To: design team
Subject: powered leg exoskeleton, kick-off

A university rehabilitation laboratory wants a powered exoskeleton for gait training studies after spinal injury or stroke. It moves the wearer's hips and knees while the wearer balances on two canes, supplied with it. We will build five a year. It is a mid-priced research machine: cost matters, but it need not be cheap.

**Wearer**
- Up to 70 kg. When rising from a seat, the arms carry about half of the weight.
- Thigh (hip to knee) and shank (knee to ankle) 400 to 440 mm each, set to within 10 mm. Hips up to 330 mm wide, waist 850 to 930 mm round.
- The wearer can't push a foot into a shoe, so a helper must be able to lay it in from above.

**Motion**
- Hip from 15 degrees back to 90 forward, knee from straight to 90, foot 12 degrees up and down.
- Each hip and knee: 57 N m rated, 85 N m peak, 90 degrees a second.

**Supply and surroundings**
- 24 V, with 600 W of rated drive power in all. The laboratory's bench supply gives 40 A and can't take power back.
- Dry, clean indoor use.
- Empty, it hangs in the laboratory's stand, which is 750 mm clear between its posts. The canes stay outside.
- At most 20 kg without the canes.

**Safety**
- Wearer and attendant can each stop it.
- Joints hold when power fails, and a helper can then free them by hand.
- A joint that reaches the end of its range at full speed must stop without help from the processor.

**Making**
Our prototype machine shop builds it. Five a year can't pay for moulds or dies, and one mechanic assembles and services every unit.

# The design

**What a 70 kg wearer asks of the joints**

Holding a straight leg level, with the wearer's leg in it, needs about 63 N m at the hip. That estimate is over the rating and under the peak. Rising is harder. With the body's centre 0.3 m from the knees, each knee would take 700 N / 2 × 0.3 m = 105 N m. With half on the arms it is 53 N m, plus the machine's own weight, so rising uses the peak rating.

The foot sets the third case. All 700 N on the ball of one foot, 130 mm ahead of the ankle, makes 91 N m.

**Power along the leg, not across it**

A gearmotor with brake and encoder is 163 mm long. On the joint's axis, outside a fork 20 mm from the leg's centre, it would make the machine 2 × (224 + 20 + 163) = 814 mm wide at the widest leg setting. The stand allows 750. A flat motor with a strain wave reducer would fit, but that is a premium part at four joints.

I stand the motor upright and let a screw push a crank. The hip drive rises beside the ribs. The knee drive is turned half round and lies in front of the thigh link, away from the seat. All four powered joints use the same drive, which suits a single mechanic.

**Screw, crank and the price of a straight leg**

A 150 W motor gives 0.177 N m through a 6:1 gearhead and a 4 mm lead. At 81% efficiency that is 1,350 N of thrust. A sliding screw would hold itself, but at about 40% it gives 670 N and only 29 N m. I take a 12 mm ball screw and add a spring-applied brake, because a ball screw can be driven backward.

The crank is 45 mm, the links 90 mm, and the screw stands 68 mm from the joint. From 20 to 100 degrees the effective arm is at least 43.8 mm. Rated thrust gives 59 N m before friction, and 2,000 N at 8.7 A gives 88. With the leg straight the arm falls to 34.8 mm, and with the hip 17 degrees back to 20.9 mm. That loss comes with a drive that fits beside a leg, and stays open until the laboratory has answered the question below.

At 90 degrees a second the slider moves at up to 74 mm/s. The motor then turns at about 6,600 rpm and gives 123 W at rated torque.

**Slider, guide and fork**

At 100 degrees the links lean 39 degrees, so 2,000 N of thrust makes 1,600 N of side force. Two PTFE-faced shoes take it in slots of the 46 mm square frame, at 800 N / (20 × 4.5 mm) = 9 MPa. The frame is 6061, hard anodised for wear.

The slider is 27 mm wide between the links and holds a 24 mm nut, so only 1.5 mm of wall stays beside the bore. Its 7075 trunnions are 12 mm at the root and span that thin strip. A matched angular contact pair in the frame's foot takes the thrust.

The joint turns on a 12 mm axle in two angular contact bearings. At peak thrust and 100 degrees the links load each with about 1.3 kN. Shims in steps of 0.05 mm take out the end play.

**Legs that change length**

Fixed bars would mean four lengths for every link. Instead an 18 mm rod slides in a 22 mm tube, and two cross screws set 390, 410, 430 or 450 mm. Their heads lie under the cuff's liner. Sewn all round, it would have to be unpicked for each change, so it is sewn at one end and held by hook and loop at the other.

The ankle's 91 N m put 158 MPa in the tube. A slipping brake can bring 3,700 N × 46.9 mm = 174 N m, or about 300 MPa. 7075-T6 yields at about 460; 6061 at about 275 would bend.

**An ankle without a motor**

Two more gearmotors and screws weigh 2.7 kg, which would take the machine past 20 kg. The ankle is therefore a pin with two sprung plungers. They hold the foot level up to 3.8 N m and let it swing 15 degrees each way, where the steel stirrup's wings meet the fork.

An 8 mm 7075 plate in the sole carries the 91 N m back from the ball of the foot. The stirrup's screws hold in steel thread inserts, because threads cut in the plate itself would have little fatigue margin if every step brings full weight. The shoe's two flaps open flat for the foot, and two hook-and-loop straps close them.

**Hip torque has to end in a back**

Both hips at their rating push on the trunk with 114 N m, and a soft belt can't pass that. A rolled 7075 shell bears on 240 × 250 mm of the back. At 50 kPa on its edge it passes 50 kPa × 0.24 × 0.25² / 6 = 125 N m; at 195 mm high it would pass only 76. The shell can only push, so belt and suspenders must pull as hard the other way: 50 kPa / 2 × 0.24 × 0.125 = 750 N. The controller must limit the sum of both hips to 114 N m.

Two uprights join the shell to the pelvis bar. At the 170 N m peak each of their four screws sees 170 / 0.172 / 2 = 490 N. Dowelled settings put the legs 392, 420 or 448 mm apart.

**Stopping**

A button on the rear box, a thumb switch on the right cane and the braking resistor's thermal cut-out lie in one loop. Opened, it cuts the motors and drops the brakes. A hand lever on each brake frees the joint.

Limit switches act through logic gates, without the processor. Hard stops follow 5 degrees beyond the range, or 3 at the straight knee. As the supply can't take power back, a 2.2 ohm resistor absorbs 27² / 2.2 = 330 W.

**Made from billet, bar, sheet and cloth**

Frames, cheeks, levers, bridges and sliders are milled, so inside corners have cutter radii. Rods, axles and pins are turned. Links, sole plates and mounting plates are laser cut, then reamed or tapped where they need it. Cuff backings and the back shell are cut flat and rolled; stirrups are cut and bent. Covers are printed in PA12, without moulds. Cloth, foam and rubber are laser cut, then sewn or glued.

Gearmotors, ball screws, bearings, couplings, switches, connectors and canes are bought.

**Leads, assembly and service**

Each powered joint has its own driver beside it, so only power and a bus cable run down the leg. They pass the hip in slack loops and are tied to the thigh tube. Each driver's signal leads are tied to its plate before their plugs.

The mechanic builds the screw, nut, slider, links and lever on the bench, slides them into the frame from below, then closes the fork round them. Legs go on the pelvis bar, followed by the back shell, harness, control box and wiring. A driver comes off with two screws, one cable tie and its plugs.

**Check against the memo**

- Torque: from 20 to 100 degrees the drives give 59 N m rated and 88 peak before friction, less than 4% above what is asked. The drag of shoes and bushes has to be worked out and measured; if it takes more, the thrust must rise. Missed below 20 degrees: with 4% taken off for friction, 45 rated and 67 N m peak with a straight leg, 27 and 40 with the hip 17 degrees back. At the 15 degrees asked the arm is 22.9 mm, so full torque needs 43.8 / 22.9 = 1.9 times the thrust. The present gearmotors and screws weigh 2 × 2.7 = 5.4 kg, and ones that strong would take the machine past 20 kg: can the laboratory train with less torque, or accept more weight? The back shell passes 125 N m from both hips together by calculation, enough for one hip's 85 N m or for 57 at both the same way. That is under a tenth more than the 114 needed, at an assumed pressure and with 750 N of pull from belt and suspenders, so its hold, its pressure on the skin and its fit on the ribs are to be tested. Both hips' peak of 170 N m is beyond it, so the controller must limit their sum to 114. That misses the peak when both push the same way: it would take a shell 292 mm high, or can the laboratory do with 57 at each?
- Speed: 90 degrees a second by calculation, to be tested.
- Ranges: met, with hip 17 back to 100 forward, knee 0 to 100 and foot 15 each way.
- Wearer's weight: the tube bears 91 N m by calculation. The root of the fork's spigot sees 230 MPa, as bad as 146 reversed, and 7075-T6 endures 159. That is too close to trust without a fatigue test, and may need a larger root radius. Rising with half on the arms is to be tested.
- Fit: met. Links set from 390 to 450 mm in steps of 20, 372 mm is clear between the hip brackets at the widest setting, and the belt goes from 760 to 1,040 mm. The foot is laid in from above.
- Width: met, about 650 mm over the loosest leads. Points to hang it by aren't in the model yet and must be added.
- Mass: the parts add up to about 18.2 kg, under 20. To be weighed. The leads and the boards' components aren't in that sum; with the buffers, covers and hanging points named here they must fit in the 1.8 kg left.
- Supply: met on the rating, as four 150 W motors make 600 W at 24 V. With all four at their peak the drives draw about 37 A, which leaves only 3 A for everything else. The braking resistor takes 330 W, against an estimated 290 returned. Both margins are thin and to be tested.
- Stops by wearer and attendant: met.
- Holding without power: the brake's 3,700 N hold about 129 N m at a straight knee and 77 with the hip fully back. To be tested, as is the hand release.
- Stopping at the range's end: the slider should rest within 0.9 mm of the switch's trip; the hip's rear hard stop, the nearest, lies 1.3 mm beyond that trip. To be tested with a dummy.
- Moulds and dies: none needed. Cost: not costed; the parts have to be priced before release.

The weak spots are mine to watch, and besides the torque below 20 degrees, the peak at both hips together and the points to hang it by, two needs are still missed: buffers and finger covers. The hard stops have no buffer, and a runaway leg can reach them. Polyurethane buffers must be let into their faces, so that the knee can still straighten. Some 22 mm from the axle, the 3 degrees of give there are only 1.2 mm, so the buffers' size and hardness have to be worked out from the energy of leg and motor. Whether they can take it is to be tested. The sole plate's joint with the stirrup must get a fatigue test. The screw frames are open, which only clean indoor use allows. Their sliders can crush a finger, so printed covers must close them round the links. How these clear the links' swing, the cam, the limit switches and their leads has to be worked out.

The buffers and covers are not yet in the model that follows. Nobody may wear the machine before it has them. Both hips together may use more than 70 N m only once the shell's hold and its pressure on the skin are tested.

design.py (build123d, millimetres) builds the pieces and their assembly, and ends with product, the parts list, where each made piece names the folder of its shop programs. Its other words: bodies: what moves as one, the first standing still; joins: how the copies of a body hold; joints: a tree, each at 0 in the pose drawn; stops: copies that meet at the end of a range; loops: pins that close a linkage; couples: gears, screws, belts and cables; followers: pushed along until they touch; springs: their two ends; cables: drawn only; order: each copy with the way it comes from, and how far; show: about six seconds of the product at work; beside: lies by the product; bends: pressed aside as the other moves; carries: the load of its use; yearly: how many are made in a year; spec: the ratings, loads, sizes and flows of such a product; drives: what moves each axis; tools: tool points with their payload; balances: it walks, flies, swims or balances. Part 1 of 4:

FILE: design.py
"""Lower limb research exoskeleton: four ball screw drives, two telescopic legs, shoes, harness and canes.

The wearer faces -y, so the right leg is at -x. A drive is drawn about its joint: x along the axle,
+y toward the screw, z up. The hip drives stand so; the knee drives are turned half round.
"""
import functools
from math import asin, copysign, cos, degrees, radians, sin, sqrt, tan

from build123d import *


# Skeleton
LEG_X, THIGH, SHANK, ANKLE_Z = 210, 430, 390, 105
KNEE_Z = ANKLE_Z + SHANK
HIP_Z = KNEE_Z + THIGH
FLEXION, HIP_EXTENSION, ANKLE_SWING = 100, 17, 15
OVERRUN, KNEE_OVERRUN = 5, 3  # the hard stops lie this far beyond a drive's range and beyond the straight knee, so that it comes to rest between limit switch and stop

# Slider-crank
SCREW_Y = 68
CRANK, CRANK_UP, LINK = 45, 25, 90  # radius, its rise with the leg straight, link centres
LEAD, GEARING = 4, 6
PIN_D, BUSH_D, LINK_T, LINK_W, EYE_D, LINK_X, CRANK_PIN_L = 8, 10, 4, 12, 17, 13.75, 35  # wrapped bushes ISO 3547: seat 10 H7, pin 8 f7
TRUNNION_D, TRUNNION_BUSH_D, TRUNNION_EYE_D = 12, 14, 21  # the link's upper end: seat 14 H7, trunnion 12 f7

# Drive frame
FRAME, WALL, FRAME_TOP, FRAME_FOOT, TOP_PLATE, WINDOW_R = 46, 5, 175, -14, 8, 3.5
SLOT_W, SLOT_FROM, SLOT_TO = 14, 6, 160
LAP_W, LAP_TOP = 41, 11  # the walls are thinned where the bearing block sits
FOOT_SCREW, FOOT_DOWELS, DOWEL_D = (13, 0.5), [(7.5, -9), (18, -9)], 5  # y from the screw, z; the dowels carry the thrust
POST_SCREWS = [(-15, 38), (-15, 54)]

# Limit switches: the cam on the outer shoe lifts each leaf's curl and runs on beneath it; a slotted carrier sets where it trips
SWITCH_PITCH, SWITCH_T, CURL_X, CURL_R, TRIP, OVERTRAVEL = 6.5, 5.8, 6, 1.3, 8.5, 0.8  # subminiature microswitch; TRIP: from its holes to the curl
CAM_TOP, CAM_BACK, CAM_DWELL, CAM_L, CAM_RAMP, CAM_H, TRIP_PAST = 5.9, 5, 6, 18, 30, 8.5, 0.3  # TRIP_PAST: slider travel beyond the range
SWITCH_Y = CAM_TOP + TRIP - OVERTRAVEL
CARRIER, CARRIER_T, CARRIER_Y, CARRIER_PITCH, CARRIER_SET, CARRIER_DROP = (34, 15), 2.5, 18, 8.5, 2, 16.5
LOW_CARRIER, HIGH_CARRIER = 40, 83  # the first thread of each row
CARRIER_HOLES = [(CARRIER_Y, z + k * CARRIER_PITCH) for z, count in ((LOW_CARRIER, 2), (HIGH_CARRIER, 3)) for k in range(count)]

# Gearmotor, coupling and ball screw
MOTOR_D, GEARHEAD_L, MOTOR_L, BRAKE_D, BRAKE_L, ENCODER = 44, 24, 70, 52, 52, (38, 28, 17)
PILOT_D, MOTOR_PCD, SHAFT_D, SHAFT_L = 25, 32, 8, 21  # the gearhead's face
MOTOR_HOLES = [(sx * MOTOR_PCD / sqrt(8), sy * MOTOR_PCD / sqrt(8)) for sx in (1, -1) for sy in (1, -1)]
RELEASE_W, RELEASE_T, RELEASE_PIN, RELEASE_AT, RELEASE_ARM, RELEASE_SWING = 10, 2.5, (4, 16), (22, 20), (14, 27), 15  # the brake's hand lever
COUPLING_D, COUPLING_L, COUPLING_Z = 18, 24, 141
SCREW_D, STUB_D, STUB_L, JOURNAL_D, SCREW_END = 12, 6, 11, 8, -36
NUT_D, NUT_L, FLANGE_D, FLANGE_T, FLANGE_FLATS, NUT_PCD = 24, 40, 40, 10, 30, 32  # ball nut SFU1204-4: body 24 g6 in a bore of 24 H7
NUT_HOLES = [(NUT_PCD / 2 * sin(radians(a)), s * NUT_PCD / 2 * cos(radians(a))) for s in (1, -1) for a in (-45, 0, 45)]  # flange DIN 69051, six holes
SLIDER_W, SLIDER_H, SLIDER_PLATE, EYE_ROOM = 27, 26, 12, 0.5
NUT_Z, NUT_THREAD = 15, 7.5  # the flange's seat over the trunnions, and the depth of its threads
TRUNNION_STEP, TRUNNION_X, TRUNNION_ROOT, TRUNNION_CHAMFER = 17.8, 20.3, 0.3, 0.3  # beyond the link a trunnion steps down to the pin that carries the shoe
SHOE_L, SHOE_T, SHOE_PLAY, FACING_L, FACING_T, BOND = 24, 4.5, 0.1, 20, 1, 0.05  # BOND: the glue line under a facing, cured in a gauge that sets the width over both
SHOE_W = SLOT_W - SHOE_PLAY - 2 * (FACING_T + BOND)

# Thrust bearings in the frame's foot
THRUST_D, THRUST_W, BLOCK_TOP, BLOCK_LIP, BLOCK_BOSS, BLOCK_NEAR = 22, 7, 6, 3, 27, -5
CAP_T, CAP_GAP, CAP_SCREW_X, SPACER_L = 6, 0.3, 15, 14  # the gap lets the cap squeeze the outer rings
LIP_BORE, CAP_BORE, SPACER_D, SPACER_CHAMFER = 18, 17, 12, 0.3
CAP_THREAD, HANGER_THREAD, FOOT_THREAD, DOWEL_DEPTH = 10, 7.5, 12, 8  # depths
THRUST_Z, CAP_Z = BLOCK_TOP - BLOCK_LIP - 2 * THRUST_W, FRAME_FOOT - CAP_GAP
HANGER_SCREWS = [(0, 1), (0, -9)]

# Joint bracket, axle and lever
NOSE_R, BRACKET_TOP, BRACKET_R, FORK_X, NOSE_X, CHEEK_X = 22, 66, 8, 9, 20, 27
STEP_Y, BOSS_Y, BOSS_R, EAR_TOP, HUB_ROOM = 17, 21, 28.5, 12, 17
BRIDGE_SCREWS, BRIDGE_DOWELS = [(-11, 28), (10, 56)], [(-11, 56), (10, 38)]
ARM_SCREWS = [(37, -7), (37, 12)]
AXLE_D, BEARING_D, BEARING_W, COLLAR_D, COLLAR_T = 12, 28, 8, 16.5, 3.5  # bearings 7001 back to back: their lines of load meet the axle 41 apart
SHIM_BORE, SHIM_D, SHIM_T = 20, 27.9, 0.3  # DIN 988 shims behind the outer rings, picked in steps of 0.05 until the end play is just gone
BEARING_X, SEAT_DEPTH = NOSE_X - BEARING_W, BEARING_W + SHIM_T
SHOULDER_BORE, AXLE_THREAD, COUNTERBORE = 24, 14, (9.5, 5)
MAGNET_D, MAGNET_T, MAGNET_SEAT = 6, 2.5, 6.1
LEVER_T, HUB_R, NECK_W, CRANK_W, SOCKET_D, SOCKET_FROM, SOCKET_TO = 16, 14, 24, 16, 24, 30, 85
SOCKET_SCREWS = [48, 72]

# Joint sensor
SENSOR_D, SENSOR_H, SENSOR_EAR, SENSOR_WALL = 30, 15, 18, 1.5
SENSOR_BOARD_D, SENSOR_POST, SENSOR_PADS, SENSOR_SEAT, SENSOR_WAY, BOARD_T = 25, 9.5, 5.5, 7.5, 10.8, 1.6

# Driver and controller
PLATE_T, STANDOFF_L, COVER_WALL, BOARD_ROOM, BOARD_MARGIN = 4, 10, 2, 0.5, 4
DRIVER_X, DRIVER_Z, DRIVER_BOARD, DRIVER_H, HANGER_W = 33, -93, (44, 72), 21, 32
LOOM_TAB, LOOM_DROP, LOOM_H = 22, 16, 4.2  # a driver's leads are tied to a tab of its plate, this far below the board
CONTROL_BOARD, CONTROL_H, CONTROL_ROOF, CONTROL_Z, CONTROL_SCREW_X = (130, 90), 41, 4, 940, 25
SIGNAL_POLES = {"Brake plug": 2, "Limit plug": 3, "Bus plug": 4, "Encoder plug": 5, "Signal plug": 6}
# Each socket's width, depth and height, and how long and high its plug stands beyond it: Phoenix MSTB, XT60PW, Molex Micro-Fit 3.0 and JST GH
PLUGS = {"Terminal": (22.4, 12, 8.6, 10, 15), "Resistor terminal": (12.2, 12, 8.6, 10, 15), "Inlet": (16, 16, 8.4, 8, 8.4), "Stop plug": (9.7, 9.9, 4.4, 8, 7),
         **{name: (3.25 + 1.25 * poles, 5, 4.25, 3, 4.25) for name, poles in SIGNAL_POLES.items()}}
DRIVER_PLUGS = [("Brake plug", -10.8, 1), ("Bus plug", -2.5, 1), ("Signal plug", 8.3, 1), ("Limit plug", -10.3, -1), ("Bus plug", -1.3, -1), ("Encoder plug", 8.9, -1)]  # x, face
LEG_TERMINAL_X, RESISTOR_TERMINAL_X, LEG_BUS_X, CANE_PLUG_X, CUTOUT_PLUG_X, HOST_X, BUTTON_PLUG = 44, -20, (26, 15), 26, -49, 42, (-28, 38.8)
INLET_PINS = [(s * 3.6, 13.4 - CONTROL_BOARD[1] / 2) for s in (1, -1)]  # XT60PW: minus, plus
STOP_PEG = 4.6  # Micro-Fit: its locating peg lies this far behind its mouth
BOARD_POSTS = [(s * 11, BOARD_MARGIN - CONTROL_BOARD[1] / 2) for s in (1, -1)]  # two more standoffs bear the board under its plugs
STOP_Z, STOP_HOLE, STOP_WALL, STOP_BODY = 24, 16.3, 4, 22  # 16 mm panel button
RESISTOR, RESISTOR_FOOT, RESISTOR_LUG, RESISTOR_X = (14, 50, 15), (29, 10, 2.5), 11, -86  # 50 W aluminium housing
RESISTOR_HOLES = [(s * 21.4 / 2, s * 39.7 / 2) for s in (1, -1)]
CUTOUT = (9, 20, 4)  # the thermal switch on the resistor's back
GUARD, GUARD_EAR, GUARD_NOTCH, GUARD_VENT = (36, 80, 28), 3, (7, 20), (24, 3)
GUARD_SCREWS = [(s * 11, s * (GUARD[1] / 2 + 5)) for s in (1, -1)]
UMBILICAL_D, CLIP_AT, CLIP_W = 8, (10, -77), 10
CORD_D, CORD_CLIP_AT, COIL_R, COIL_PITCH, COIL_TURNS = 3, (84, 30), 10, 4, 22  # the cane's coiled cord
BOARD_Z = STANDOFF_L - PLATE_T

# Telescopic links
ROD_D, ROD_PLAY, ROD_FROM, ROD_L, STEP = 18, 0.08, 35, 235, 20
TUBE_D, TUBE_L, SPIGOT_L, SPIGOT_ROOT, SLIT_W, SLIT_L = 22, 200, 50, 4, 2, 18
SPIGOT_SCREWS, CUFF_SCREWS = [24, 38], [30, 70]  # up from the tube's foot, down from its top
ROD_HOLES = [150 + STEP * k for k in range(6)]  # below the joint: links of 390 to 450
CLAMP_D, CLAMP_H, CLAMP_EAR, CLAMP_W, CLAMP_SCREW_X, CLAMP_SEAT, SPOT_FACE = 28, 12, 22, 14, 17, -6, (8, 4)
TUBE_FOOT = BRACKET_TOP + SPIGOT_ROOT
TUBE_TOP = TUBE_FOOT + TUBE_L
SADDLE_W, SADDLE_L, SADDLE_T = 24, 56, 3
TIE_Z, TIE_W, POWER_D, BUS_D = 165, 3.6, 4.4, 3.4  # the tie that holds the knee's two cables on the thigh
TIED = [(TUBE_D / 2 + d / 2, s * d / 2, d) for d, s in ((POWER_D, 1), (BUS_D, -1))]

# Ankle and shoe
ANKLE_W, ANKLE_D, ANKLE_FOOT, ANKLE_ROOF, ANKLE_SLOT = 20, 62, -10, 10, 6.4
# Each spring holds its plunger on a shoulder with 190 N, so the foot stays level up to 3.8 N m and meets its stops at 7.1 N m
SPRING_Y, SPRING_POCKET, SPRING_D, SPRING_WIRE, SPRING_COILS, SPRING_FREE = 21, 13, 12.5, 2.4, 10, 45.8
POCKET_FLOOR, STEM_D, STEM_PLAY, STEM_FLAT, PLUNGER_HEAD, PLUG_D, PLUG_L, PLUG_THREAD = 15, 6, 0.05, 2, 3, 14, 8, 12
SPRING_FOOT, SPRING_TOP = POCKET_FLOOR + PLUNGER_HEAD, BRACKET_TOP - PLUG_L
STIRRUP_T, STIRRUP_W, STIRRUP_WAIST, STIRRUP_R, STIRRUP_FOOT, WING_FROM, CROWN_R = 6, 60, 44, 8, 56, 10, 9
STIRRUP_HOLES, KEY_ROOM = [(x, s * 21) for x in (-24, -48) for s in (1, -1)], 10  # the screws come out through the sole
INSERT_D, INSERT_L, INSERT_SET = 6, 7.5, 0.25  # the sole plate's M5 thread inserts, and how deep they are set
TOE, HEEL, SOLE_W, TOE_R, HEEL_R, TOE_OUT = -205, 70, 104, 24, 46, 12
SHOE_X, TOE_BREAK = 62, -140  # the ankle joint stands 12 clear of the wearer's ankle bone, and the sole bends at the ball of the foot
OUTSOLE_T, MIDSOLE_T, INSOLE_T = 5, 10, 4
SOLE_PLATE_T, PLATE_NOTCH_R, MIDSOLE_NOTCH_R = 8, 10, 2  # the radii round the notches for the stirrup
PLATE_Z = OUTSOLE_T + MIDSOLE_T
INSOLE_Z = PLATE_Z + SOLE_PLATE_T
UPPER_Z, UPPER_TOP, UPPER_T, WEBBING_T = INSOLE_Z + INSOLE_T, 88, 3, 1.5
BALL_Y, BALL_H, INSTEP_SLOPE, ARCH_R = -130, 43, 18, 32  # inside, 98 wide and 250 round at the ball of the foot
INSTEP = Pos(0, BALL_Y, UPPER_Z + BALL_H) * Rot(INSTEP_SLOPE, 0, 0)  # places on the instep count from the ball, up the slope
OPEN_TOE, THROAT, SHOE_LAP, LAP_LIFT, LAP_TAPERS, COLLAR_SLANT = -38, 78, 15, UPPER_T + 0.2, (14, 36), 10
TOE_STRAP, INSTEP_STRAP, STRAP_TIP = (-22, 3), (10, 48), 2
VAMP, VAMP_AT, ANKLE_STRAP, ANKLE_STRAP_AT, HEEL_TAB = (42, 76), 34, (25, 75), (-15, 62), (20, 50)

# Pelvis
ARM_T, ARM_H, ARM_Z, ARM_FROM, ARM_FOOT = 8, 40, 1, 28, 10
BAR_Y, BAR_T, BAR_L, BAR_SCREW_X, BAR_SCREW_Z, WIDTH_STEP = 117, 12, 370, 157, 11, 14
BAR_DOWELS, BAR_DOWEL_L = (-21, 7), 20  # outward from an arm's screws; they carry the leg's sideways moment
STAY_X, STAY_W, STAY_SCREWS = 62, 16, (-46, 126)  # the bar's two uprights, and their screws' heights over its middle
BACK_T, BACK_WRAP, BACK_INSET, APRON, BACK_RISE, BACK_CORNERS = 2.5, 55, 2, 45, 60, (12, 12)  # the back plate wraps round the belt's corners, reaches down over the sacrum and rises above the belt's edge
BACK_RIVET_X, BACK_RIVET_WRAPS, BACK_RIVET_ROWS = 20, (14, 42), (-15, 96, 186)
WASHER = (4.3, 12, 1)  # ISO 7093: spreads a rivet's pull in the cloth

# Harness
BELT_W, BELT_D, BELT_R, BELT_H, BELT_Z, PAD_T, OPENING, OPENING_X = 286, 166, 68, 144, 885, 5, 1, 5
BELT_Y, CROWN = BAR_Y - BACK_T - BELT_D / 2, 12
BELT_CORNER = (BELT_W / 2 - BELT_R, BELT_R - BELT_D / 2)
BINDING_H, FLAP_T, FLAP_H, FLAP_Z, FLAP_TIP, TAB_H, TAB_Z = 14, 5, 104, 902, -104, 50, 912
BRACE_W, BRACE_TURN, BRACE_Z, BRACE_REAR_X, BRACE_LAP = 28, 25, 1008, 50, 45
SHOULDERS = {-1: (-160, 100, 1345), 1: (125, 55, 1330)}
BRACE_TAIL_SHORT = {-1: 50, 1: 2}  # each one's spare length ends this far before its rear bend
CUFF_R, CUFF_FLAT, CUFF_H, CUFF_DROP, CUFF_STRAP_H, CUFF_BINDING_H = 62, 24, 155, 30, 36, 9
CALF_R, CALF_H, CALF_WING, SHANK_STRAP = 50, 76, 12, (44, 215)
SHANK_STRAP_HANG = {-1: (14, -4), 1: (3, -8)}
BACKING_T, BACKING_H, BACKING_WRAP, RIVET_WRAP = 5, 70, 55, 38
CUSHION_T, RELIEF, LINER_T, TONGUE_SEAM, CUFF_TONGUE_H = 5, 14, 3, 30, 135  # the rivets' heads lie in the reliefs, under the liners
PANEL_H, RING_Z, ADJUSTER_Z = 76, 12, 44  # ring and adjuster: above the belt's edge
RING_BAR, RING_PITCH, RING_TAB_R, ADJUSTER_BITE = 3, 16, 4, 0.3
CUFF_X = TUBE_D / 2 + SADDLE_T + BACKING_T

CANE_L, CANE_COLLAR, GRIP_L, CANE_SWITCH_Z = 690, 230, 82, 645
CANE_HOLES = [CANE_COLLAR + 80 + 25 * k for k in range(6)]
CANES = [((12, -108), (-90, 210, 615), 10), ((58, -120), (156, 210, 615), 176)]

PITCH = {2: 0.4, 3: 0.5, 4: 0.7, 5: 0.8, 6: 1, 14: 1}
CLEAR = {3: 3.4, 4: 4.5, 5: 5.5, 6: 6.6}
AXLE_PLAY, PIN_PLAY, CRANK_PRESS = 0.01, 0.02, 0.035
PRESS, SLIP, LEAD_IN = 0.02, 0.02, 0.5  # how far a press seat is under size, and a dowel's slip hole over; chamfer at a bore's mouth
UP, DOWN = (Align.CENTER, Align.CENTER, Align.MIN), (Align.CENTER, Align.CENTER, Align.MAX)
BOTH = (1, -1)


def polar(radius, angle):
    return radius * cos(radians(angle)), radius * sin(radians(angle))


def slider_z(flexion):
    """Height of the trunnions over the joint's axis."""
    y, z = polar(CRANK, CRANK_UP - flexion)
    return z + sqrt(LINK ** 2 - (SCREW_Y - y) ** 2)


def facing(point, way):
    """A place whose z axis points that way."""
    return Location(Plane(point, z_dir=way))


def holes(points, out, d, depth, lead_in=0):
    """Holes that enter at points of a face which looks toward out."""
    with Locations(*[facing(p, out) for p in points]):
        Cylinder(d / 2, depth, align=DOWN, mode=Mode.SUBTRACT)
        if lead_in:
            Cone(d / 2 - lead_in, d / 2 + lead_in, 2 * lead_in, align=DOWN, mode=Mode.SUBTRACT)


def tapped(points, out, d, depth):
    """Blind threads, drilled three pitches deeper."""
    holes(points, out, d, depth)
    holes(points, out, d - PITCH[d], depth + 3 * PITCH[d])


def turned(*outline):
    """A round piece from its half section (radius, z)."""
    with BuildPart() as part:
        with BuildSketch(Plane.XZ):
            Polygon(*outline, align=None)
        revolve(axis=Axis.Z)
    return part.part


def corners_at(sketch, *points):
    return [sketch.vertices().sort_by_distance((*p, 0))[0] for p in points]


# ---------------------------------------------------------------- drive

def make_drive_frame():
    half, inner = FRAME / 2, FRAME / 2 - WALL
    with BuildPart() as frame:
        with Locations((0, 0, FRAME_FOOT)):
            Box(FRAME, FRAME, FRAME_TOP - FRAME_FOOT, align=UP)
        with BuildSketch(Plane.XZ):
            with Locations((0, FRAME_TOP - TOP_PLATE)):
                RectangleRounded(2 * inner, 2 * FRAME_TOP, WINDOW_R, align=(Align.CENTER, Align.MAX))
            with Locations((0, LAP_TOP)):
                RectangleRounded(LAP_W, FRAME, WINDOW_R, align=(Align.CENTER, Align.MAX))
        extrude(amount=half, both=True, mode=Mode.SUBTRACT)
        with BuildSketch(Plane.YZ):  # guide slots
            with Locations((0, (SLOT_FROM + SLOT_TO) / 2)):
                SlotOverall(SLOT_TO - SLOT_FROM, SLOT_W, rotation=90)
        extrude(amount=half, both=True, mode=Mode.SUBTRACT)
        holes([(0, 0, FRAME_TOP)], (0, 0, 1), PILOT_D, TOP_PLATE, lead_in=LEAD_IN)
        holes([(x, y, FRAME_TOP) for x, y in MOTOR_HOLES], (0, 0, 1), CLEAR[4], TOP_PLATE)
        for points, d in (([FOOT_SCREW], CLEAR[5]), (FOOT_DOWELS, DOWEL_D + SLIP), (POST_SCREWS, 4), (CARRIER_HOLES, 3)):
            holes([(half, y, z) for y, z in points], (1, 0, 0), d, FRAME)
    return frame.part


def make_bearing_block():
    half, height = LAP_W / 2 - 0.03, BLOCK_TOP - FRAME_FOOT
    with BuildPart() as block:
        with BuildSketch(Plane.XY.offset(FRAME_FOOT)) as plan:
            with Locations((0, BLOCK_NEAR)):
                Rectangle(2 * half, FRAME / 2 - BLOCK_NEAR, align=(Align.CENTER, Align.MIN))
            Circle(BLOCK_BOSS / 2)
            waist = sqrt((BLOCK_BOSS / 2) ** 2 - BLOCK_NEAR ** 2)
            fillet(corners_at(plan, (waist, BLOCK_NEAR), (-waist, BLOCK_NEAR)), 5.5)
        extrude(amount=height)
        holes([(0, 0, FRAME_FOOT)], (0, 0, -1), THRUST_D, height - BLOCK_LIP, lead_in=LEAD_IN)
        holes([(0, 0, BLOCK_TOP)], (0, 0, 1), LIP_BORE, BLOCK_LIP)
        tapped([(s * CAP_SCREW_X, 0, FRAME_FOOT) for s in BOTH], (0, 0, -1), 4, CAP_THREAD)
        tapped([(x, FRAME / 2, z) for x, z in HANGER_SCREWS], (0, 1, 0), 4, HANGER_THREAD)
        for s in BOTH:
            tapped([(s * half, *FOOT_SCREW)], (s, 0, 0), 5, FOOT_THREAD)
            holes([(s * half, y, z) for y, z in FOOT_DOWELS], (s, 0, 0), DOWEL_D - PRESS, DOWEL_DEPTH, lead_in=LEAD_IN)
    return block.part


def make_bearing_cap():
    with BuildPart() as cap:
        with BuildSketch() as plan:
            Circle(BLOCK_BOSS / 2 - 0.5)
            SlotCenterToCenter(2 * CAP_SCREW_X, 10)
            fillet([v for v in plan.vertices() if 5 < abs(v.X) < CAP_SCREW_X - 1], 3.5)
        extrude(amount=-CAP_T)
        Cylinder(THRUST_D / 2 - 0.05, THRUST_Z - CAP_Z, align=UP)
        Hole(CAP_BORE / 2)
        holes([(s * CAP_SCREW_X, 0, 0) for s in BOTH], (0, 0, 1), CLEAR[4], CAP_T)
    return cap.part


def make_screw_spacer():
    r, c = SPACER_D / 2, SPACER_CHAMFER
    return turned((JOURNAL_D / 2, 0), (r - c, 0), (r, c), (r, SPACER_L - c), (r - c, SPACER_L), (JOURNAL_D / 2, SPACER_L))


def make_slider():
    """The trunnions' wide roots span the flats beside the nut's bore, and stand on the thick metal before and behind it."""
    hub, journal, pin = SLIDER_W / 2, (TRUNNION_D - PIN_PLAY) / 2, (PIN_D - PIN_PLAY) / 2
    with BuildPart() as slider:
        with BuildSketch(Plane.XY.offset(NUT_Z)):
            Circle(FLANGE_D / 2)
            Rectangle(FLANGE_FLATS, FLANGE_D + 2, mode=Mode.INTERSECT)
        extrude(amount=-SLIDER_H)
        with BuildSketch(Plane.YZ.offset(hub)):  # room for the link and its eye, under the nut's seat
            with Locations((0, NUT_Z - SLIDER_PLATE)):
                Rectangle(FLANGE_D, SLIDER_H, align=(Align.CENTER, Align.MAX))
            Circle(TRUNNION_EYE_D / 2 + EYE_ROOM)
        room = extrude(amount=LINK_T, mode=Mode.SUBTRACT)
        mirror(room, about=Plane.YZ, mode=Mode.SUBTRACT)
        with BuildSketch() as section:
            Polygon((hub, 0), (TRUNNION_X, 0), (TRUNNION_X, pin), (TRUNNION_STEP, pin), (TRUNNION_STEP, journal), (hub + TRUNNION_ROOT, journal), (hub, journal + TRUNNION_ROOT), align=None)
            chamfer(corners_at(section, (TRUNNION_X, pin), (TRUNNION_STEP, journal)), TRUNNION_CHAMFER)
            with Locations((hub + TRUNNION_ROOT, journal + TRUNNION_ROOT)):
                Circle(TRUNNION_ROOT, mode=Mode.SUBTRACT)
        trunnion = revolve(axis=Axis.X)
        mirror(trunnion, about=Plane.YZ)
        holes([(0, 0, NUT_Z)], (0, 0, 1), NUT_D, SLIDER_H, lead_in=LEAD_IN)
        tapped([(x, y, NUT_Z) for x, y in NUT_HOLES], (0, 0, 1), 4, NUT_THREAD)
        holes([(TRUNNION_X, 0, 0)], (1, 0, 0), 4, 2 * TRUNNION_X)
    return slider.part


def guide_shoe(cam):
    """A PTFE facing on each flank runs in the frame's slot: 9 MPa at peak thrust."""
    with BuildPart() as shoe:
        with BuildSketch():
            RectangleRounded(SHOE_L, SHOE_W, (SHOE_L - FACING_L) / 2)
        extrude(amount=SHOE_T)
        if cam:
            with BuildSketch(Plane.XY.offset(SHOE_T)):
                ramp_foot = CAM_TOP - (CAM_L - CAM_DWELL) / 2 * tan(radians(CAM_RAMP))
                rim = [(CAM_DWELL / 2, -CAM_BACK), (CAM_L / 2, 0), (CAM_L / 2, ramp_foot), (CAM_DWELL / 2, CAM_TOP)]
                Polygon(*rim, *[(-x, y) for x, y in rim[::-1]], align=None)
            extrude(amount=CAM_H)
        holes([(0, 0, 0)], (0, 0, -1), PIN_D, TRUNNION_X - FRAME / 2 + WALL)
        Hole(CLEAR[4] / 2)
    return shoe.part


def make_guide_shoe():
    return guide_shoe(cam=False)


def make_cam_shoe():
    return guide_shoe(cam=True)


def make_crank_pin():
    """Its middle is pressed into the lever; the links turn on its ends."""
    journal, seat, end, step = (PIN_D - PIN_PLAY) / 2, (PIN_D + CRANK_PRESS) / 2, CRANK_PIN_L / 2, SLIDER_W / 2 - LEAD_IN
    half = [(0, -end), (journal - LEAD_IN, -end), (journal, LEAD_IN - end), (journal, -step - LEAD_IN), (seat, -step)]
    return turned(*half, *[(r, -z) for r, z in half[::-1]])


def make_link():
    with BuildPart() as link:
        with BuildSketch() as plan:
            Circle(TRUNNION_EYE_D / 2)
            with Locations((LINK, 0)):
                Circle(EYE_D / 2)
            Rectangle(LINK, LINK_W, align=(Align.MIN, Align.CENTER))
            fillet([v for v in plan.vertices() if abs(abs(v.Y) - LINK_W / 2) < 0.01], 15)
        extrude(amount=LINK_T)
        for x, d in ((0, TRUNNION_BUSH_D), (LINK, BUSH_D)):
            holes([(x, 0, LINK_T)], (0, 0, 1), d, LINK_T, lead_in=LEAD_IN)
    return link.part


def make_switch_carrier():
    """x: from the switch's middle toward the end of the stroke; y: across the frame's wall from the slot's middle."""
    with BuildPart() as carrier:
        with BuildSketch():
            with Locations((SWITCH_PITCH, FRAME / 2)):
                RectangleRounded(*CARRIER, 2, align=(Align.MAX, Align.MAX))
            with Locations((-CARRIER_DROP, CARRIER_Y)):
                SlotCenterToCenter(CARRIER_PITCH + 2 * CARRIER_SET, CLEAR[3], mode=Mode.SUBTRACT)
        extrude(amount=CARRIER_T / 2, both=True)
        holes([(s * SWITCH_PITCH / 2, SWITCH_Y, CARRIER_T / 2) for s in BOTH], (0, 0, 1), 2, CARRIER_T)
    return carrier.part


# ---------------------------------------------------------------- joint

def cheek(s):
    """One side of the fork, at +x (s = 1) or -x."""
    near, far, post = SCREW_Y - FRAME / 2, SCREW_Y + FRAME / 2, SCREW_Y - SLOT_W / 2
    keel = polar(NOSE_R, -80)
    with BuildPart() as plate:
        with BuildSketch(Plane.YZ.offset(FORK_X)) as side:
            Circle(NOSE_R)
            Polygon((-NOSE_R, 0), keel, (near, FRAME_FOOT), (far, FRAME_FOOT), (far, EAR_TOP), (post, EAR_TOP), (post, BRACKET_TOP), (-NOSE_R, BRACKET_TOP), align=None)
            fillet(corners_at(side, (-NOSE_R, BRACKET_TOP)), BRACKET_R)
            fillet(corners_at(side, (post, BRACKET_TOP), (post, EAR_TOP), (far, EAR_TOP)), 5.5)
        extrude(amount=CHEEK_X - FORK_X)
        with BuildSketch(Plane.YZ.offset(NOSE_X)):  # the nose is slimmer than the ears
            with Locations((STEP_Y, 0)):
                Rectangle(100, 200, align=(Align.MAX, Align.CENTER))
        extrude(amount=CHEEK_X, mode=Mode.SUBTRACT)
        with BuildSketch(Plane.YZ) as room:  # room for the link
            Polygon((0, -50), (100, -50), (100, 100), (BOSS_Y, 100), (BOSS_Y, 0), (0, 0), align=None)
            Circle(BOSS_R, mode=Mode.SUBTRACT)
            fillet(corners_at(room, (BOSS_Y, sqrt(BOSS_R ** 2 - BOSS_Y ** 2))), 8)
        extrude(amount=FRAME / 2 - WALL, mode=Mode.SUBTRACT)
        with BuildSketch(Plane.YZ):  # the ear laps over the frame
            with Locations((near - 0.1, 0)):
                Rectangle(100, 200, align=(Align.MIN, Align.CENTER))
        extrude(amount=FRAME / 2, mode=Mode.SUBTRACT)
        holes([(NOSE_X, 0, 0)], (1, 0, 0), BEARING_D - PRESS, SEAT_DEPTH, lead_in=LEAD_IN)
        on_ear = lambda points: [(SCREW_Y + y, z) for y, z in points]
        for points, d in (([(0, 0)], SHOULDER_BORE), (BRIDGE_SCREWS + on_ear([FOOT_SCREW]), CLEAR[5]), (ARM_SCREWS, 5), (on_ear(POST_SCREWS), CLEAR[4]), ([(0, SENSOR_EAR), (0, -SENSOR_EAR)], 3)):
            holes([(CHEEK_X, y, z) for y, z in points], (1, 0, 0), d, CHEEK_X)
        holes([(FORK_X, y, z) for y, z in BRIDGE_DOWELS], (-1, 0, 0), 6 + SLIP, CHEEK_X, lead_in=LEAD_IN)
        holes([(CHEEK_X, y, z) for y, z in on_ear(FOOT_DOWELS)], (1, 0, 0), DOWEL_D + SLIP, CHEEK_X, lead_in=LEAD_IN)
        holes([(NOSE_X, y, z) for y, z in BRIDGE_SCREWS], (1, 0, 0), *COUNTERBORE)
        if s < 0:
            mirror(about=Plane.YZ, mode=Mode.REPLACE)
    return plate.part


def make_cheek_a():
    return cheek(1)


def make_cheek_b():
    return cheek(-1)


def bridge(rear_stop, spigot):
    """The block between the cheeks. Its underside is the hard stop: for the lever's neck in flexion, for the crank in extension."""
    with BuildPart() as block:
        with BuildSketch(Plane.YZ) as side:
            Polygon((-NOSE_R, 0), (BOSS_Y, 0), (BOSS_Y, BRACKET_TOP), (-NOSE_R, BRACKET_TOP), align=None)
            fillet(corners_at(side, (-NOSE_R, BRACKET_TOP)), BRACKET_R)
            Circle(HUB_ROOM, mode=Mode.SUBTRACT)
            for angle, width, way in ((CRANK_UP + rear_stop, CRANK_W, 1), (270 - FLEXION - OVERRUN, NECK_W, -1)):
                with Locations(Rot(0, 0, angle) * Pos(0, way * width / 2)):
                    Rectangle(60, 60, align=(Align.MIN, Align.MAX if way > 0 else Align.MIN), mode=Mode.SUBTRACT)
        extrude(amount=FORK_X, both=True)
        holes([(FORK_X, y, z) for y, z in BRIDGE_SCREWS], (1, 0, 0), 5, 2 * FORK_X)
        holes([(FORK_X, y, z) for y, z in BRIDGE_DOWELS], (1, 0, 0), 6 - PRESS, 2 * FORK_X, lead_in=LEAD_IN)
        if spigot:
            add_spigot(2 * FORK_X)
    return block.part


def add_spigot(width):
    """The peg that a leg tube is clamped on, with two cross threads and a round root, on a block of that width."""
    r = (ROD_D - ROD_PLAY) / 2
    with BuildPart(mode=Mode.PRIVATE) as peg:
        with BuildSketch(Plane.XZ):
            Polygon((0, 0), (r + SPIGOT_ROOT, 0), (r + SPIGOT_ROOT, SPIGOT_ROOT), (r, SPIGOT_ROOT), (r, SPIGOT_L - 1), (r - 1, SPIGOT_L), (0, SPIGOT_L), align=None)
            with Locations((r + SPIGOT_ROOT, SPIGOT_ROOT)):
                Circle(SPIGOT_ROOT, mode=Mode.SUBTRACT)
        revolve(axis=Axis.Z)
        Box(width, 2 * ROD_D, SPIGOT_L, align=UP, mode=Mode.INTERSECT)
    with Locations((0, 0, BRACKET_TOP)):
        add(peg.part)
    holes([(ROD_D / 2, 0, TUBE_FOOT + z) for z in SPIGOT_SCREWS], (1, 0, 0), 5, ROD_D)


def make_hip_bridge():
    return bridge(HIP_EXTENSION + OVERRUN, spigot=False)


def make_knee_bridge():
    return bridge(KNEE_OVERRUN, spigot=True)


def make_lever():
    pin = polar(CRANK, CRANK_UP)
    with BuildPart() as lever:
        with BuildSketch(Plane.YZ) as side:
            Circle(HUB_R)
            with Locations(polar(CRANK / 2, CRANK_UP)):
                SlotCenterToCenter(CRANK, CRANK_W, rotation=CRANK_UP)
            Rectangle(NECK_W, SOCKET_FROM, align=(Align.CENTER, Align.MAX))
            flank, neck = degrees(asin(CRANK_W / 2 / HUB_R)), degrees(asin(NECK_W / 2 / HUB_R))
            fillet(corners_at(side, *[polar(HUB_R, a) for a in (CRANK_UP + flank, CRANK_UP - flank, neck - 90, -neck - 90)]), 3.5)
        extrude(amount=LEVER_T / 2, both=True)
        Cylinder(COLLAR_D / 2, 2 * BEARING_X, rotation=(0, 90, 0))  # bears on the inner rings
        with Locations((0, *pin)):
            Cylinder(CRANK_W / 2, SLIDER_W, rotation=(0, 90, 0))
        with Locations((0, 0, -SOCKET_FROM)):
            Cylinder(SOCKET_D / 2, SOCKET_TO - SOCKET_FROM, align=DOWN)
        holes([(0, 0, -SOCKET_TO)], (0, 0, -1), ROD_D, SOCKET_TO - ROD_FROM, lead_in=LEAD_IN)
        for s in BOTH:
            holes([(s * BEARING_X, 0, 0)], (s, 0, 0), AXLE_D, BEARING_X, lead_in=LEAD_IN)
        holes([(SLIDER_W / 2, *pin)], (1, 0, 0), PIN_D, SLIDER_W, lead_in=LEAD_IN)
        holes([(SOCKET_D / 2, 0, -z) for z in SOCKET_SCREWS], (1, 0, 0), CLEAR[5], SOCKET_D)
    return lever.part


AXLE_L = 2 * NOSE_X - 0.3


def make_axle():
    r, head = (AXLE_D - AXLE_PLAY) / 2, COLLAR_D / 2
    with BuildPart() as axle:
        add(turned((0, -AXLE_L), (r - 0.5, -AXLE_L), (r, 0.5 - AXLE_L), (r, 0), (head, 0), (head, COLLAR_T - 0.5), (head - 0.5, COLLAR_T), (0, COLLAR_T)))
        holes([(0, 0, COLLAR_T)], (0, 0, 1), MAGNET_SEAT, MAGNET_T)
        tapped([(0, 0, -AXLE_L)], (0, 0, -1), 6, AXLE_THREAD)
    return axle.part


def make_axle_washer():
    r = COLLAR_D / 2
    return turned((CLEAR[6] / 2, 0), (r, 0), (r, COLLAR_T - 1), (r - 1, COLLAR_T), (CLEAR[6] / 2, COLLAR_T))


def make_sensor_cap():
    with BuildPart() as cap:
        Cylinder(SENSOR_D / 2, SENSOR_H, align=UP)
        fillet(cap.edges().sort_by(Axis.Z)[-1], 2.5)
        with BuildSketch():
            SlotCenterToCenter(2 * SENSOR_EAR, 8)
        extrude(amount=3)
        Cylinder(SENSOR_D / 2 - SENSOR_WALL, SENSOR_H - SENSOR_WALL, align=UP, mode=Mode.SUBTRACT)
        posts = [(s * SENSOR_POST, 0, SENSOR_SEAT) for s in BOTH]
        with Locations(*posts):
            Cylinder(2.75, SENSOR_H - SENSOR_SEAT - 1, align=UP)
        holes(posts, (0, 0, -1), 1.7, 5.8)
        holes([(s * SENSOR_EAR, 0, 3) for s in BOTH], (0, 0, 1), CLEAR[3], 3)
        holes([(0, SENSOR_D / 2, SENSOR_WAY)], (0, 1, 0), 4, 3)
    return cap.part


def make_sensor_board():
    with BuildPart() as board:
        Cylinder(SENSOR_BOARD_D / 2, BOARD_T, align=UP)
        holes([(s * SENSOR_POST, 0, BOARD_T) for s in BOTH], (0, 0, 1), 2.2, BOARD_T)
    return board.part


# ---------------------------------------------------------------- electronics

def board_holes(size):
    return [(sx * (size[0] / 2 - BOARD_MARGIN), sy * (size[1] / 2 - BOARD_MARGIN)) for sx in BOTH for sy in BOTH]


def cover_size(size):
    return [v + 2 * (BOARD_ROOM + COVER_WALL) for v in size]


def bare_board(size):
    with BuildPart() as board:
        with BuildSketch():
            RectangleRounded(*size, 2)
            with Locations(*board_holes(size)):
                Circle(1.6, mode=Mode.SUBTRACT)
        extrude(amount=BOARD_T)
    return board.part


def cover(size, height, sockets, roof=COVER_WALL):
    """A hood whose posts clamp the board on its standoffs. sockets: (x, edge, width, height) of each plug's window."""
    wide, long = cover_size(size)
    with BuildPart() as hood:
        with BuildSketch():
            RectangleRounded(wide, long, 4)
        extrude(amount=height)
        fillet(hood.edges().group_by(Axis.Z)[-1], 1.5)
        with BuildSketch():
            RectangleRounded(wide - 2 * COVER_WALL, long - 2 * COVER_WALL, 2)
        extrude(amount=height - roof, mode=Mode.SUBTRACT)
        with Locations(*[(x, y, BOARD_Z + BOARD_T) for x, y in board_holes(size)]):
            Cylinder(3.5, height - BOARD_Z - BOARD_T - 1, align=UP)
        holes([(x, y, height) for x, y in board_holes(size)], (0, 0, 1), CLEAR[3], height)
        for x, edge, w, h in sockets:
            with Locations((x, edge * (long - COVER_WALL) / 2, 0)):
                Box(w + 1, COVER_WALL + 1, BOARD_Z + BOARD_T + h + 0.5, align=UP, mode=Mode.SUBTRACT)
        with Locations(*[(s * (wide - COVER_WALL) / 2, y, (height + BOARD_Z) / 2) for s in BOTH for y in range(-15, 16, 6)]):  # vents
            Box(COVER_WALL + 1, 2, height / 2 - 2, mode=Mode.SUBTRACT)
    return hood.part


CONTROL_SOCKETS = [*[("Terminal", s * LEG_TERMINAL_X, -1) for s in BOTH], *[("Bus plug", x, -1) for x in LEG_BUS_X], ("Inlet", 0, -1),
                   ("Resistor terminal", RESISTOR_TERMINAL_X, -1), ("Stop plug", CANE_PLUG_X, 1), ("Stop plug", CUTOUT_PLUG_X, 1), ("Signal plug", HOST_X, 1)]  # x, edge
STOP_SEAT = facing((0, cover_size(CONTROL_BOARD)[1] / 2, STOP_Z), (0, 1, 0))


def window(name, x, edge):
    return x, edge, PLUGS[name][0], max(PLUGS[name][2::2])


def make_driver_board():
    return bare_board(DRIVER_BOARD)


def make_driver_cover():
    row = DRIVER_BOARD[0] - 4 * BOARD_MARGIN
    return cover(DRIVER_BOARD, DRIVER_H, [window("Terminal", 0, 1), (0, -1, row, PLUGS["Signal plug"][2])])


LOOM_Z = DRIVER_Z - DRIVER_BOARD[1] / 2 - LOOM_DROP


def make_driver_plate():
    wide, long = cover_size(DRIVER_BOARD)
    left, right, top, bottom = DRIVER_X - wide / 2, DRIVER_X + wide / 2, DRIVER_Z + long / 2, DRIVER_Z - long / 2
    with BuildPart() as plate:
        with BuildSketch() as flat:
            half = HANGER_W / 2
            Polygon((-half, BLOCK_TOP + 1), (-half, FRAME_FOOT), (left, top - half), (left, bottom), (right, bottom), (right, top), (half + 10, top), (half, top + 10), (half, BLOCK_TOP + 1), align=None)
            fillet(flat.vertices(), 4)
            with Locations((DRIVER_X, LOOM_Z - TIE_W / 2 - 0.5)):  # the tab for the loom's tie
                Rectangle(LOOM_TAB, LOOM_DROP + TIE_W, align=(Align.CENTER, Align.MIN))
                RectangleRounded(LOOM_TAB + 6, 4, 1.5, align=(Align.CENTER, Align.MAX))
            with Locations(*HANGER_SCREWS):
                Circle(CLEAR[4] / 2, mode=Mode.SUBTRACT)
            with Locations(*[(DRIVER_X + x, DRIVER_Z + y) for x, y in board_holes(DRIVER_BOARD)]):
                Circle(2.1, mode=Mode.SUBTRACT)
        extrude(amount=PLATE_T)
    return plate.part


def make_control_board():
    with BuildPart() as board:
        add(bare_board(CONTROL_BOARD))
        holes([(x, y, BOARD_T) for x, y in INLET_PINS], (0, 0, 1), 2.7, BOARD_T)
        pegs = [(x, CONTROL_BOARD[1] / 2 - STOP_PEG) for x in (CUTOUT_PLUG_X, CANE_PLUG_X)] + [(BUTTON_PLUG[0] - STOP_PEG, BUTTON_PLUG[1])]
        holes([(x, y, BOARD_T) for x, y in pegs], (0, 0, 1), 3, BOARD_T)
    return board.part


def make_control_cover():
    """The attendant strikes the stop button from above; it stays within the box's depth, clear of a backrest."""
    with BuildPart() as hood:
        add(cover(CONTROL_BOARD, CONTROL_H, [window(*socket) for socket in CONTROL_SOCKETS], CONTROL_ROOF))
        with Locations(STOP_SEAT.position - (0, COVER_WALL, 0)):
            side = 2 * (CONTROL_H - CONTROL_ROOF - STOP_Z)
            Box(side + 10, STOP_WALL - COVER_WALL, side, align=(Align.CENTER, Align.MAX, Align.CENTER))
        holes([STOP_SEAT.position], (0, 1, 0), STOP_HOLE, STOP_WALL)
    return hood.part


CONTROL_SCREWS = [(s * CONTROL_SCREW_X, HIP_Z + ARM_Z + 10 - CONTROL_Z) for s in BOTH]
CONTROL_THREADS = [(RESISTOR_X + x, y) for x, y in RESISTOR_HOLES + GUARD_SCREWS] + [CORD_CLIP_AT]


def make_control_plate():
    """Its wing carries the braking resistor and the guard; its tongues carry the clips of the umbilical and of the cane's cord."""
    with BuildPart() as plate:
        with BuildSketch():
            half = cover_size(CONTROL_BOARD)[0] / 2
            with Locations((half, 0)):
                RectangleRounded(half - RESISTOR_X + GUARD[0] / 2, 2 * GUARD_SCREWS[0][1] + 10, 4, align=(Align.MAX, Align.CENTER))
            with Locations((0, CORD_CLIP_AT[1])):
                RectangleRounded(CORD_CLIP_AT[0] + 6, CLIP_W + 4, 4, align=(Align.MIN, Align.CENTER))
            with Locations((CLIP_AT[0], 0)):
                RectangleRounded(2 * CLIP_W, CLIP_W - CLIP_AT[1], 4, align=(Align.CENTER, Align.MAX))
            with Locations(*board_holes(CONTROL_BOARD), *BOARD_POSTS, CLIP_AT):
                Circle(2.1, mode=Mode.SUBTRACT)
            with Locations(*CONTROL_SCREWS):
                Circle(CLEAR[5] / 2, mode=Mode.SUBTRACT)
        extrude(amount=PLATE_T)
        holes([(x, y, PLATE_T) for x, y in CONTROL_THREADS], (0, 0, 1), 3, PLATE_T)
    return plate.part


def make_resistor_guard():
    """Keeps fingers and clothes off the braking resistor."""
    wide, long, high = GUARD
    with BuildPart() as guard:
        with BuildSketch():
            RectangleRounded(wide, long, 4)
        extrude(amount=high)
        fillet(guard.edges().group_by(Axis.Z)[-1], 1.5)
        with BuildSketch():
            with Locations(*[(x, copysign(long / 2, y)) for x, y in GUARD_SCREWS]):
                SlotCenterToCenter(2 * GUARD_SCREWS[0][1] - long, 8, rotation=90)
        extrude(amount=GUARD_EAR)
        with BuildSketch():
            RectangleRounded(wide - 2 * COVER_WALL, long - 2 * COVER_WALL, 2)
        extrude(amount=high - COVER_WALL, mode=Mode.SUBTRACT)
        Box(GUARD_NOTCH[0], long, GUARD_NOTCH[1], align=UP, mode=Mode.SUBTRACT)  # ways for the leads
        with Locations((0, 0, high)), GridLocations(0, 2 * GUARD_VENT[1], 1, 11):
            Box(*GUARD_VENT, COVER_WALL, align=DOWN, mode=Mode.SUBTRACT)
        holes([(x, y, GUARD_EAR) for x, y in GUARD_SCREWS], (0, 0, 1), CLEAR[3], GUARD_EAR)
    return guard.part

# ---------------------------------------------------------------- legs

def make_leg_rod():
    r = (ROD_D - ROD_PLAY) / 2
    with BuildPart() as rod:
        add(turned((0, 0), (r - 1, 0), (r, -1), (r, 1 - ROD_L), (r - 1, -ROD_L), (0, -ROD_L)))
        holes([(ROD_D / 2, 0, ROD_FROM - z) for z in SOCKET_SCREWS + ROD_HOLES], (1, 0, 0), 5, ROD_D)
    return rod.part


def make_leg_tube():
    """It bears 158 MPa at 91 N m and 300 on a locked brake; 7075-T6 yields at 460."""
    with BuildPart() as tube:
        Cylinder(TUBE_D / 2, TUBE_L, align=UP)
        Hole(ROD_D / 2)
        holes([(TUBE_D / 2, 0, z) for z in SPIGOT_SCREWS + [TUBE_L - z for z in CUFF_SCREWS]], (1, 0, 0), CLEAR[5], TUBE_D)
        with BuildSketch(Plane.YZ):  # a collar draws each slit shut
            with Locations((0, 0), (0, TUBE_L)):
                SlotOverall(2 * SLIT_L, SLIT_W, rotation=90)
        extrude(amount=TUBE_D, mode=Mode.SUBTRACT)
    return tube.part


def make_clamp_collar():
    with BuildPart() as collar:
        with BuildSketch() as plan:
            Circle(CLAMP_D / 2)
            RectangleRounded(2 * CLAMP_EAR, CLAMP_W, 2)
            with Locations((-CLAMP_D / 2, 0)):
                Rectangle(CLAMP_D, CLAMP_D, mode=Mode.SUBTRACT)
            Circle(CLAMP_D / 2)
            fillet(corners_at(plan, *[(TUBE_D / 2, s * CLAMP_W / 2) for s in BOTH]), 5.5)
            Circle(TUBE_D / 2, mode=Mode.SUBTRACT)
            Rectangle(CLAMP_D, SLIT_W, align=(Align.MIN, Align.CENTER), mode=Mode.SUBTRACT)
        extrude(amount=CLAMP_H)
        holes([(CLAMP_SCREW_X, CLAMP_SEAT, CLAMP_H / 2)], (0, -1, 0), 4, CLAMP_W)
        holes([(CLAMP_SCREW_X, CLAMP_SEAT, CLAMP_H / 2)], (0, -1, 0), CLEAR[4], -CLAMP_SEAT)
        holes([(CLAMP_SCREW_X, CLAMP_SEAT - SPOT_FACE[1], CLAMP_H / 2)], (0, -1, 0), *SPOT_FACE)
    return collar.part


def make_cuff_saddle():
    with BuildPart() as saddle:
        with BuildSketch():
            RectangleRounded(SADDLE_L, SADDLE_W, 3)
        extrude(amount=SADDLE_T + 3)
        with Locations((0, 0, SADDLE_T + TUBE_D / 2)):
            Cylinder(TUBE_D / 2, SADDLE_L, rotation=(0, 90, 0), mode=Mode.SUBTRACT)
        holes([(s * STEP, 0, 0) for s in BOTH], (0, 0, -1), CLEAR[5], SADDLE_L)
    return saddle.part


def make_ankle_fork():
    """The wearer's 91 N m put 230 MPa in the spigot's root, as bad as 146 reversed; 7075-T6 bears 159 for good, so the root is masked in anodising."""
    with BuildPart() as fork:
        with BuildSketch(Plane.YZ):
            with Locations((0, ANKLE_FOOT)):
                RectangleRounded(ANKLE_D, BRACKET_TOP - ANKLE_FOOT, 4, align=(Align.CENTER, Align.MIN))
        extrude(amount=ANKLE_W / 2, both=True)
        with Locations((0, 0, ANKLE_ROOF)):  # its roof stops the stirrup's wings, each on 90 mm2
            Box(ANKLE_SLOT, 2 * ANKLE_D, ANKLE_D, align=DOWN, mode=Mode.SUBTRACT)
        for d, bottom in ((PLUG_D, BRACKET_TOP - PLUG_THREAD), (SPRING_POCKET, POCKET_FLOOR), (STEM_D, ANKLE_ROOF)):
            holes([(0, s * SPRING_Y, BRACKET_TOP) for s in BOTH], (0, 0, 1), d, BRACKET_TOP - bottom)
        holes([(ANKLE_W / 2, 0, 0)], (1, 0, 0), PIN_D, ANKLE_W)
        add_spigot(ANKLE_W)
    return fork.part


def wing_z(y):
    """The height of a stirrup's wing: at the end of the swing it lies flat on the fork's roof."""
    return (ANKLE_ROOF - y * sin(radians(ANKLE_SWING))) / cos(radians(ANKLE_SWING))


PLUNGER_TIP = wing_z(SPRING_Y - STEM_FLAT / 2)


def make_ankle_plunger():
    stem, head = (STEM_D - STEM_PLAY) / 2, SPRING_D / 2
    return turned((0, PLUNGER_TIP), (STEM_FLAT / 2, PLUNGER_TIP), (stem, wing_z(SPRING_Y - stem)), (stem, POCKET_FLOOR), (head, POCKET_FLOOR), (head, SPRING_FOOT), (0, SPRING_FOOT))


PIN_GROOVE, PIN_GRIP = (6, 0.75), ANKLE_W + 0.1  # for a DIN 6799 clip


def make_ankle_pin():
    r, groove, clip = (PIN_D - PIN_PLAY) / 2, PIN_GROOVE[0] / 2, -PIN_GRIP
    end = clip - PIN_GROOVE[1] - 2
    return turned((0, 2), (5.5, 2), (6, 1.5), (6, 0), (r, 0), (r, clip), (groove, clip), (groove, clip - PIN_GROOVE[1]), (r, clip - PIN_GROOVE[1]), (r, end + 0.5), (r - 0.5, end), (0, end))


def make_ankle_spring():
    with BuildPart() as spring:
        Cylinder(SPRING_D / 2, SPRING_TOP - SPRING_FOOT, align=UP)
        Hole(SPRING_D / 2 - SPRING_WIRE)
    return spring.part


def make_stirrup():
    """Its foot is screwed under the sole plate."""
    drop, t = PLATE_Z - STIRRUP_T - ANKLE_Z, STIRRUP_T
    with BuildPart() as stirrup:
        with BuildSketch(Plane.XZ) as bend:
            Polygon((t / 2, 20), (-t / 2, 20), (-t / 2, drop + t), (-STIRRUP_FOOT, drop + t), (-STIRRUP_FOOT, drop), (t / 2, drop), align=None)
            fillet(corners_at(bend, (-t / 2, drop + t)), STIRRUP_R)
            fillet(corners_at(bend, (t / 2, drop)), STIRRUP_R + t)
        extrude(amount=ANKLE_D, both=True)
        with BuildSketch(Plane.YZ) as head:
            foot, waist, wing = STIRRUP_W / 2, STIRRUP_WAIST / 2, ANKLE_D / 2
            rim = [(foot, drop), (foot, drop + 24), (waist, drop + 42), (waist, -28), (wing, -12), (wing, wing_z(wing)), (WING_FROM, wing_z(WING_FROM))]
            Polygon(*rim, *[(-y, z) for y, z in rim[::-1]], align=None)
            fillet([v for v in head.vertices() if drop < v.Y < 0], 10)
            Circle(CROWN_R)
        extrude(amount=STIRRUP_FOOT, both=True, mode=Mode.INTERSECT)
        holes([(t / 2, 0, 0)], (1, 0, 0), BUSH_D, t, lead_in=LEAD_IN)
        holes([(x, y, drop) for x, y in STIRRUP_HOLES], (0, 0, -1), CLEAR[5], t)
    return stirrup.part


# ---------------------------------------------------------------- shoe

STIRRUP_IN_SHOE = Pos(SHOE_X, 0) * Rot(0, 0, -TOE_OUT)


def sole_layer(thickness, inset=0, hole_d=0, notch=0, notch_r=0, reach=(TOE, HEEL)):
    """One layer of the sole, for the left shoe; turned over, it serves the right. notch: how far in from the stirrup it is cut away."""
    half = SOLE_W / 2 - inset
    with BuildPart() as layer:
        with BuildSketch() as plan:
            Polygon((-half, TOE + inset), (half, TOE + inset), (half, HEEL - inset), (-half, HEEL - inset), align=None)
            fillet(plan.vertices().group_by(Axis.Y)[0], TOE_R - inset)
            fillet(plan.vertices().group_by(Axis.Y)[-1], HEEL_R - inset)
            with Locations((0, reach[0])):
                Rectangle(2 * SOLE_W, reach[1] - reach[0], align=(Align.CENTER, Align.MIN), mode=Mode.INTERSECT)
            with Locations(STIRRUP_IN_SHOE):
                if hole_d:
                    with Locations(*STIRRUP_HOLES):
                        Circle(hole_d / 2, mode=Mode.SUBTRACT)
                if notch:
                    RectangleRounded(2 * notch, STIRRUP_W + 2 * notch_r, notch_r, mode=Mode.SUBTRACT)
        extrude(amount=thickness)
    return layer.part


def make_outsole():
    return sole_layer(OUTSOLE_T, hole_d=KEY_ROOM)


def make_midsole():
    return sole_layer(MIDSOLE_T, notch=STIRRUP_FOOT + 1, notch_r=MIDSOLE_NOTCH_R)


def make_sole_plate():
    """With the ankle on its stop, it leads the floor's push from the ball of the foot back into the stirrup."""
    return sole_layer(SOLE_PLATE_T, inset=1, hole_d=INSERT_D, notch=STIRRUP_T / 2 + STIRRUP_R, notch_r=PLATE_NOTCH_R, reach=(TOE_BREAK, HEEL))


def make_toe_pad():
    return sole_layer(SOLE_PLATE_T, reach=(TOE, TOE_BREAK))


def make_insole():
    return sole_layer(INSOLE_T)


def over_instep(lift, thickness, rise, reach):
    """An arch of cloth across the foot, between two places on the instep. It lies lift outside the shoe's inside, and its top rise higher."""
    with BuildPart() as arch:
        with BuildSketch(Plane.XZ.offset(-reach[1])):
            for grow, mode in ((lift + thickness, Mode.ADD), (lift, Mode.SUBTRACT)):
                with Locations((0, rise + grow)):
                    RectangleRounded(SOLE_W + 2 * (grow - UPPER_T), 2 * SOLE_W, ARCH_R + grow, align=(Align.CENTER, Align.MAX), mode=mode)
        extrude(amount=reach[1] - reach[0])
        split(bisect_by=Plane(INSTEP.inverse() * Pos(0, 0, UPPER_Z)))
    return arch.part


def shoe_flap(s):
    """One side of the vamp; the one from -x laps over the other."""
    flat = SOLE_W / 2 - UPPER_T - ARCH_R
    rim = [(SOLE_W, OPEN_TOE), (flat, OPEN_TOE), (-SHOE_LAP, OPEN_TOE + LAP_TAPERS[0]), (-SHOE_LAP, THROAT - LAP_TAPERS[1]), (flat, THROAT), (SOLE_W, THROAT)]
    with BuildPart() as flap:
        add(over_instep(0, UPPER_T, LAP_LIFT * (s < 0), (OPEN_TOE, THROAT)))
        with BuildSketch() as plan:
            Polygon(*[(s * x, y) for x, y in rim[::-s]], align=None)
            fillet(corners_at(plan, *[(s * x, y) for x, y in rim[2:4]]), 15)
        extrude(amount=SOLE_W, both=True, mode=Mode.INTERSECT)
    return flap.part


def make_shoe_upper():
    """One blank round the heel. Its two flaps open right out, so that the foot is laid in from above, and close from 230 to 280 round."""
    with BuildPart() as upper:
        with BuildSketch(Plane.XY.offset(UPPER_Z)):
            for inset, mode in ((0, Mode.ADD), (UPPER_T, Mode.SUBTRACT)):
                with Locations((0, HEEL - inset)):
                    RectangleRounded(SOLE_W - 2 * inset, HEEL - TOE, HEEL_R - inset, align=(Align.CENTER, Align.MAX), mode=mode)
        extrude(amount=UPPER_TOP - UPPER_Z)
        for s in BOTH:  # each quarter ends where its flap begins to bend
            _, y, z = (INSTEP * Pos(0, THROAT, LAP_LIFT * (s < 0) - ARCH_R)).position
            with BuildSketch(Plane.YZ) as side:
                Polygon((TOE, 0), (y, 0), (y, z), (y + COLLAR_SLANT, UPPER_TOP), (0, UPPER_TOP), (0, 2 * UPPER_TOP), (TOE, 2 * UPPER_TOP), align=None)
                fillet(corners_at(side, (y + COLLAR_SLANT, UPPER_TOP)), 15)
            extrude(amount=SOLE_W, dir=(s, 0, 0), mode=Mode.SUBTRACT)
        with Locations(INSTEP):
            add([shoe_flap(s) for s in BOTH])
    return upper.part


def shoe_strap(reach):
    """Sewn to the outer flap; its free end hooks onto the other side."""
    with BuildPart() as band:
        add(over_instep(UPPER_T, WEBBING_T, LAP_LIFT, reach))
        with Locations((SOLE_W / 2, sum(reach) / 2, -ARCH_R - STRAP_TIP)):
            Box(SOLE_W, SOLE_W, SOLE_W, align=DOWN, mode=Mode.SUBTRACT)
    return band.part


def make_toe_strap():
    return shoe_strap(TOE_STRAP)


def make_instep_strap():
    return shoe_strap(INSTEP_STRAP)


def make_vamp_flap():
    with BuildPart() as flap:
        with BuildSketch():
            Ellipse(VAMP[0] / 2, VAMP[1] / 2)
        extrude(amount=WEBBING_T)
    return flap.part


def make_ankle_strap():
    (width, length), across = ANKLE_STRAP, Vector(1, 0, 0)
    corners = [((0, 0, 10), 0), ((0, 0, -25), 15), ((0, 0.6 * length, -25), 25), ((0, length, -50), 0)]
    return ribbon([(Vector(p), across, radius) for p, radius in corners], width, WEBBING_T)


def make_heel_tab():
    with BuildPart() as tab:
        with BuildSketch(Plane.XZ):
            with Locations((0, -HEEL_TAB[0] / 2)):
                RectangleRounded(*HEEL_TAB, 6, align=(Align.CENTER, Align.MIN))
        extrude(amount=WEBBING_T / 2, both=True)
    return tab.part


# ---------------------------------------------------------------- pelvis

ARM_DOWELS = [LEG_X - BAR_SCREW_X - x for x in BAR_DOWELS]
ARM_REACH = max(ARM_DOWELS) + 8
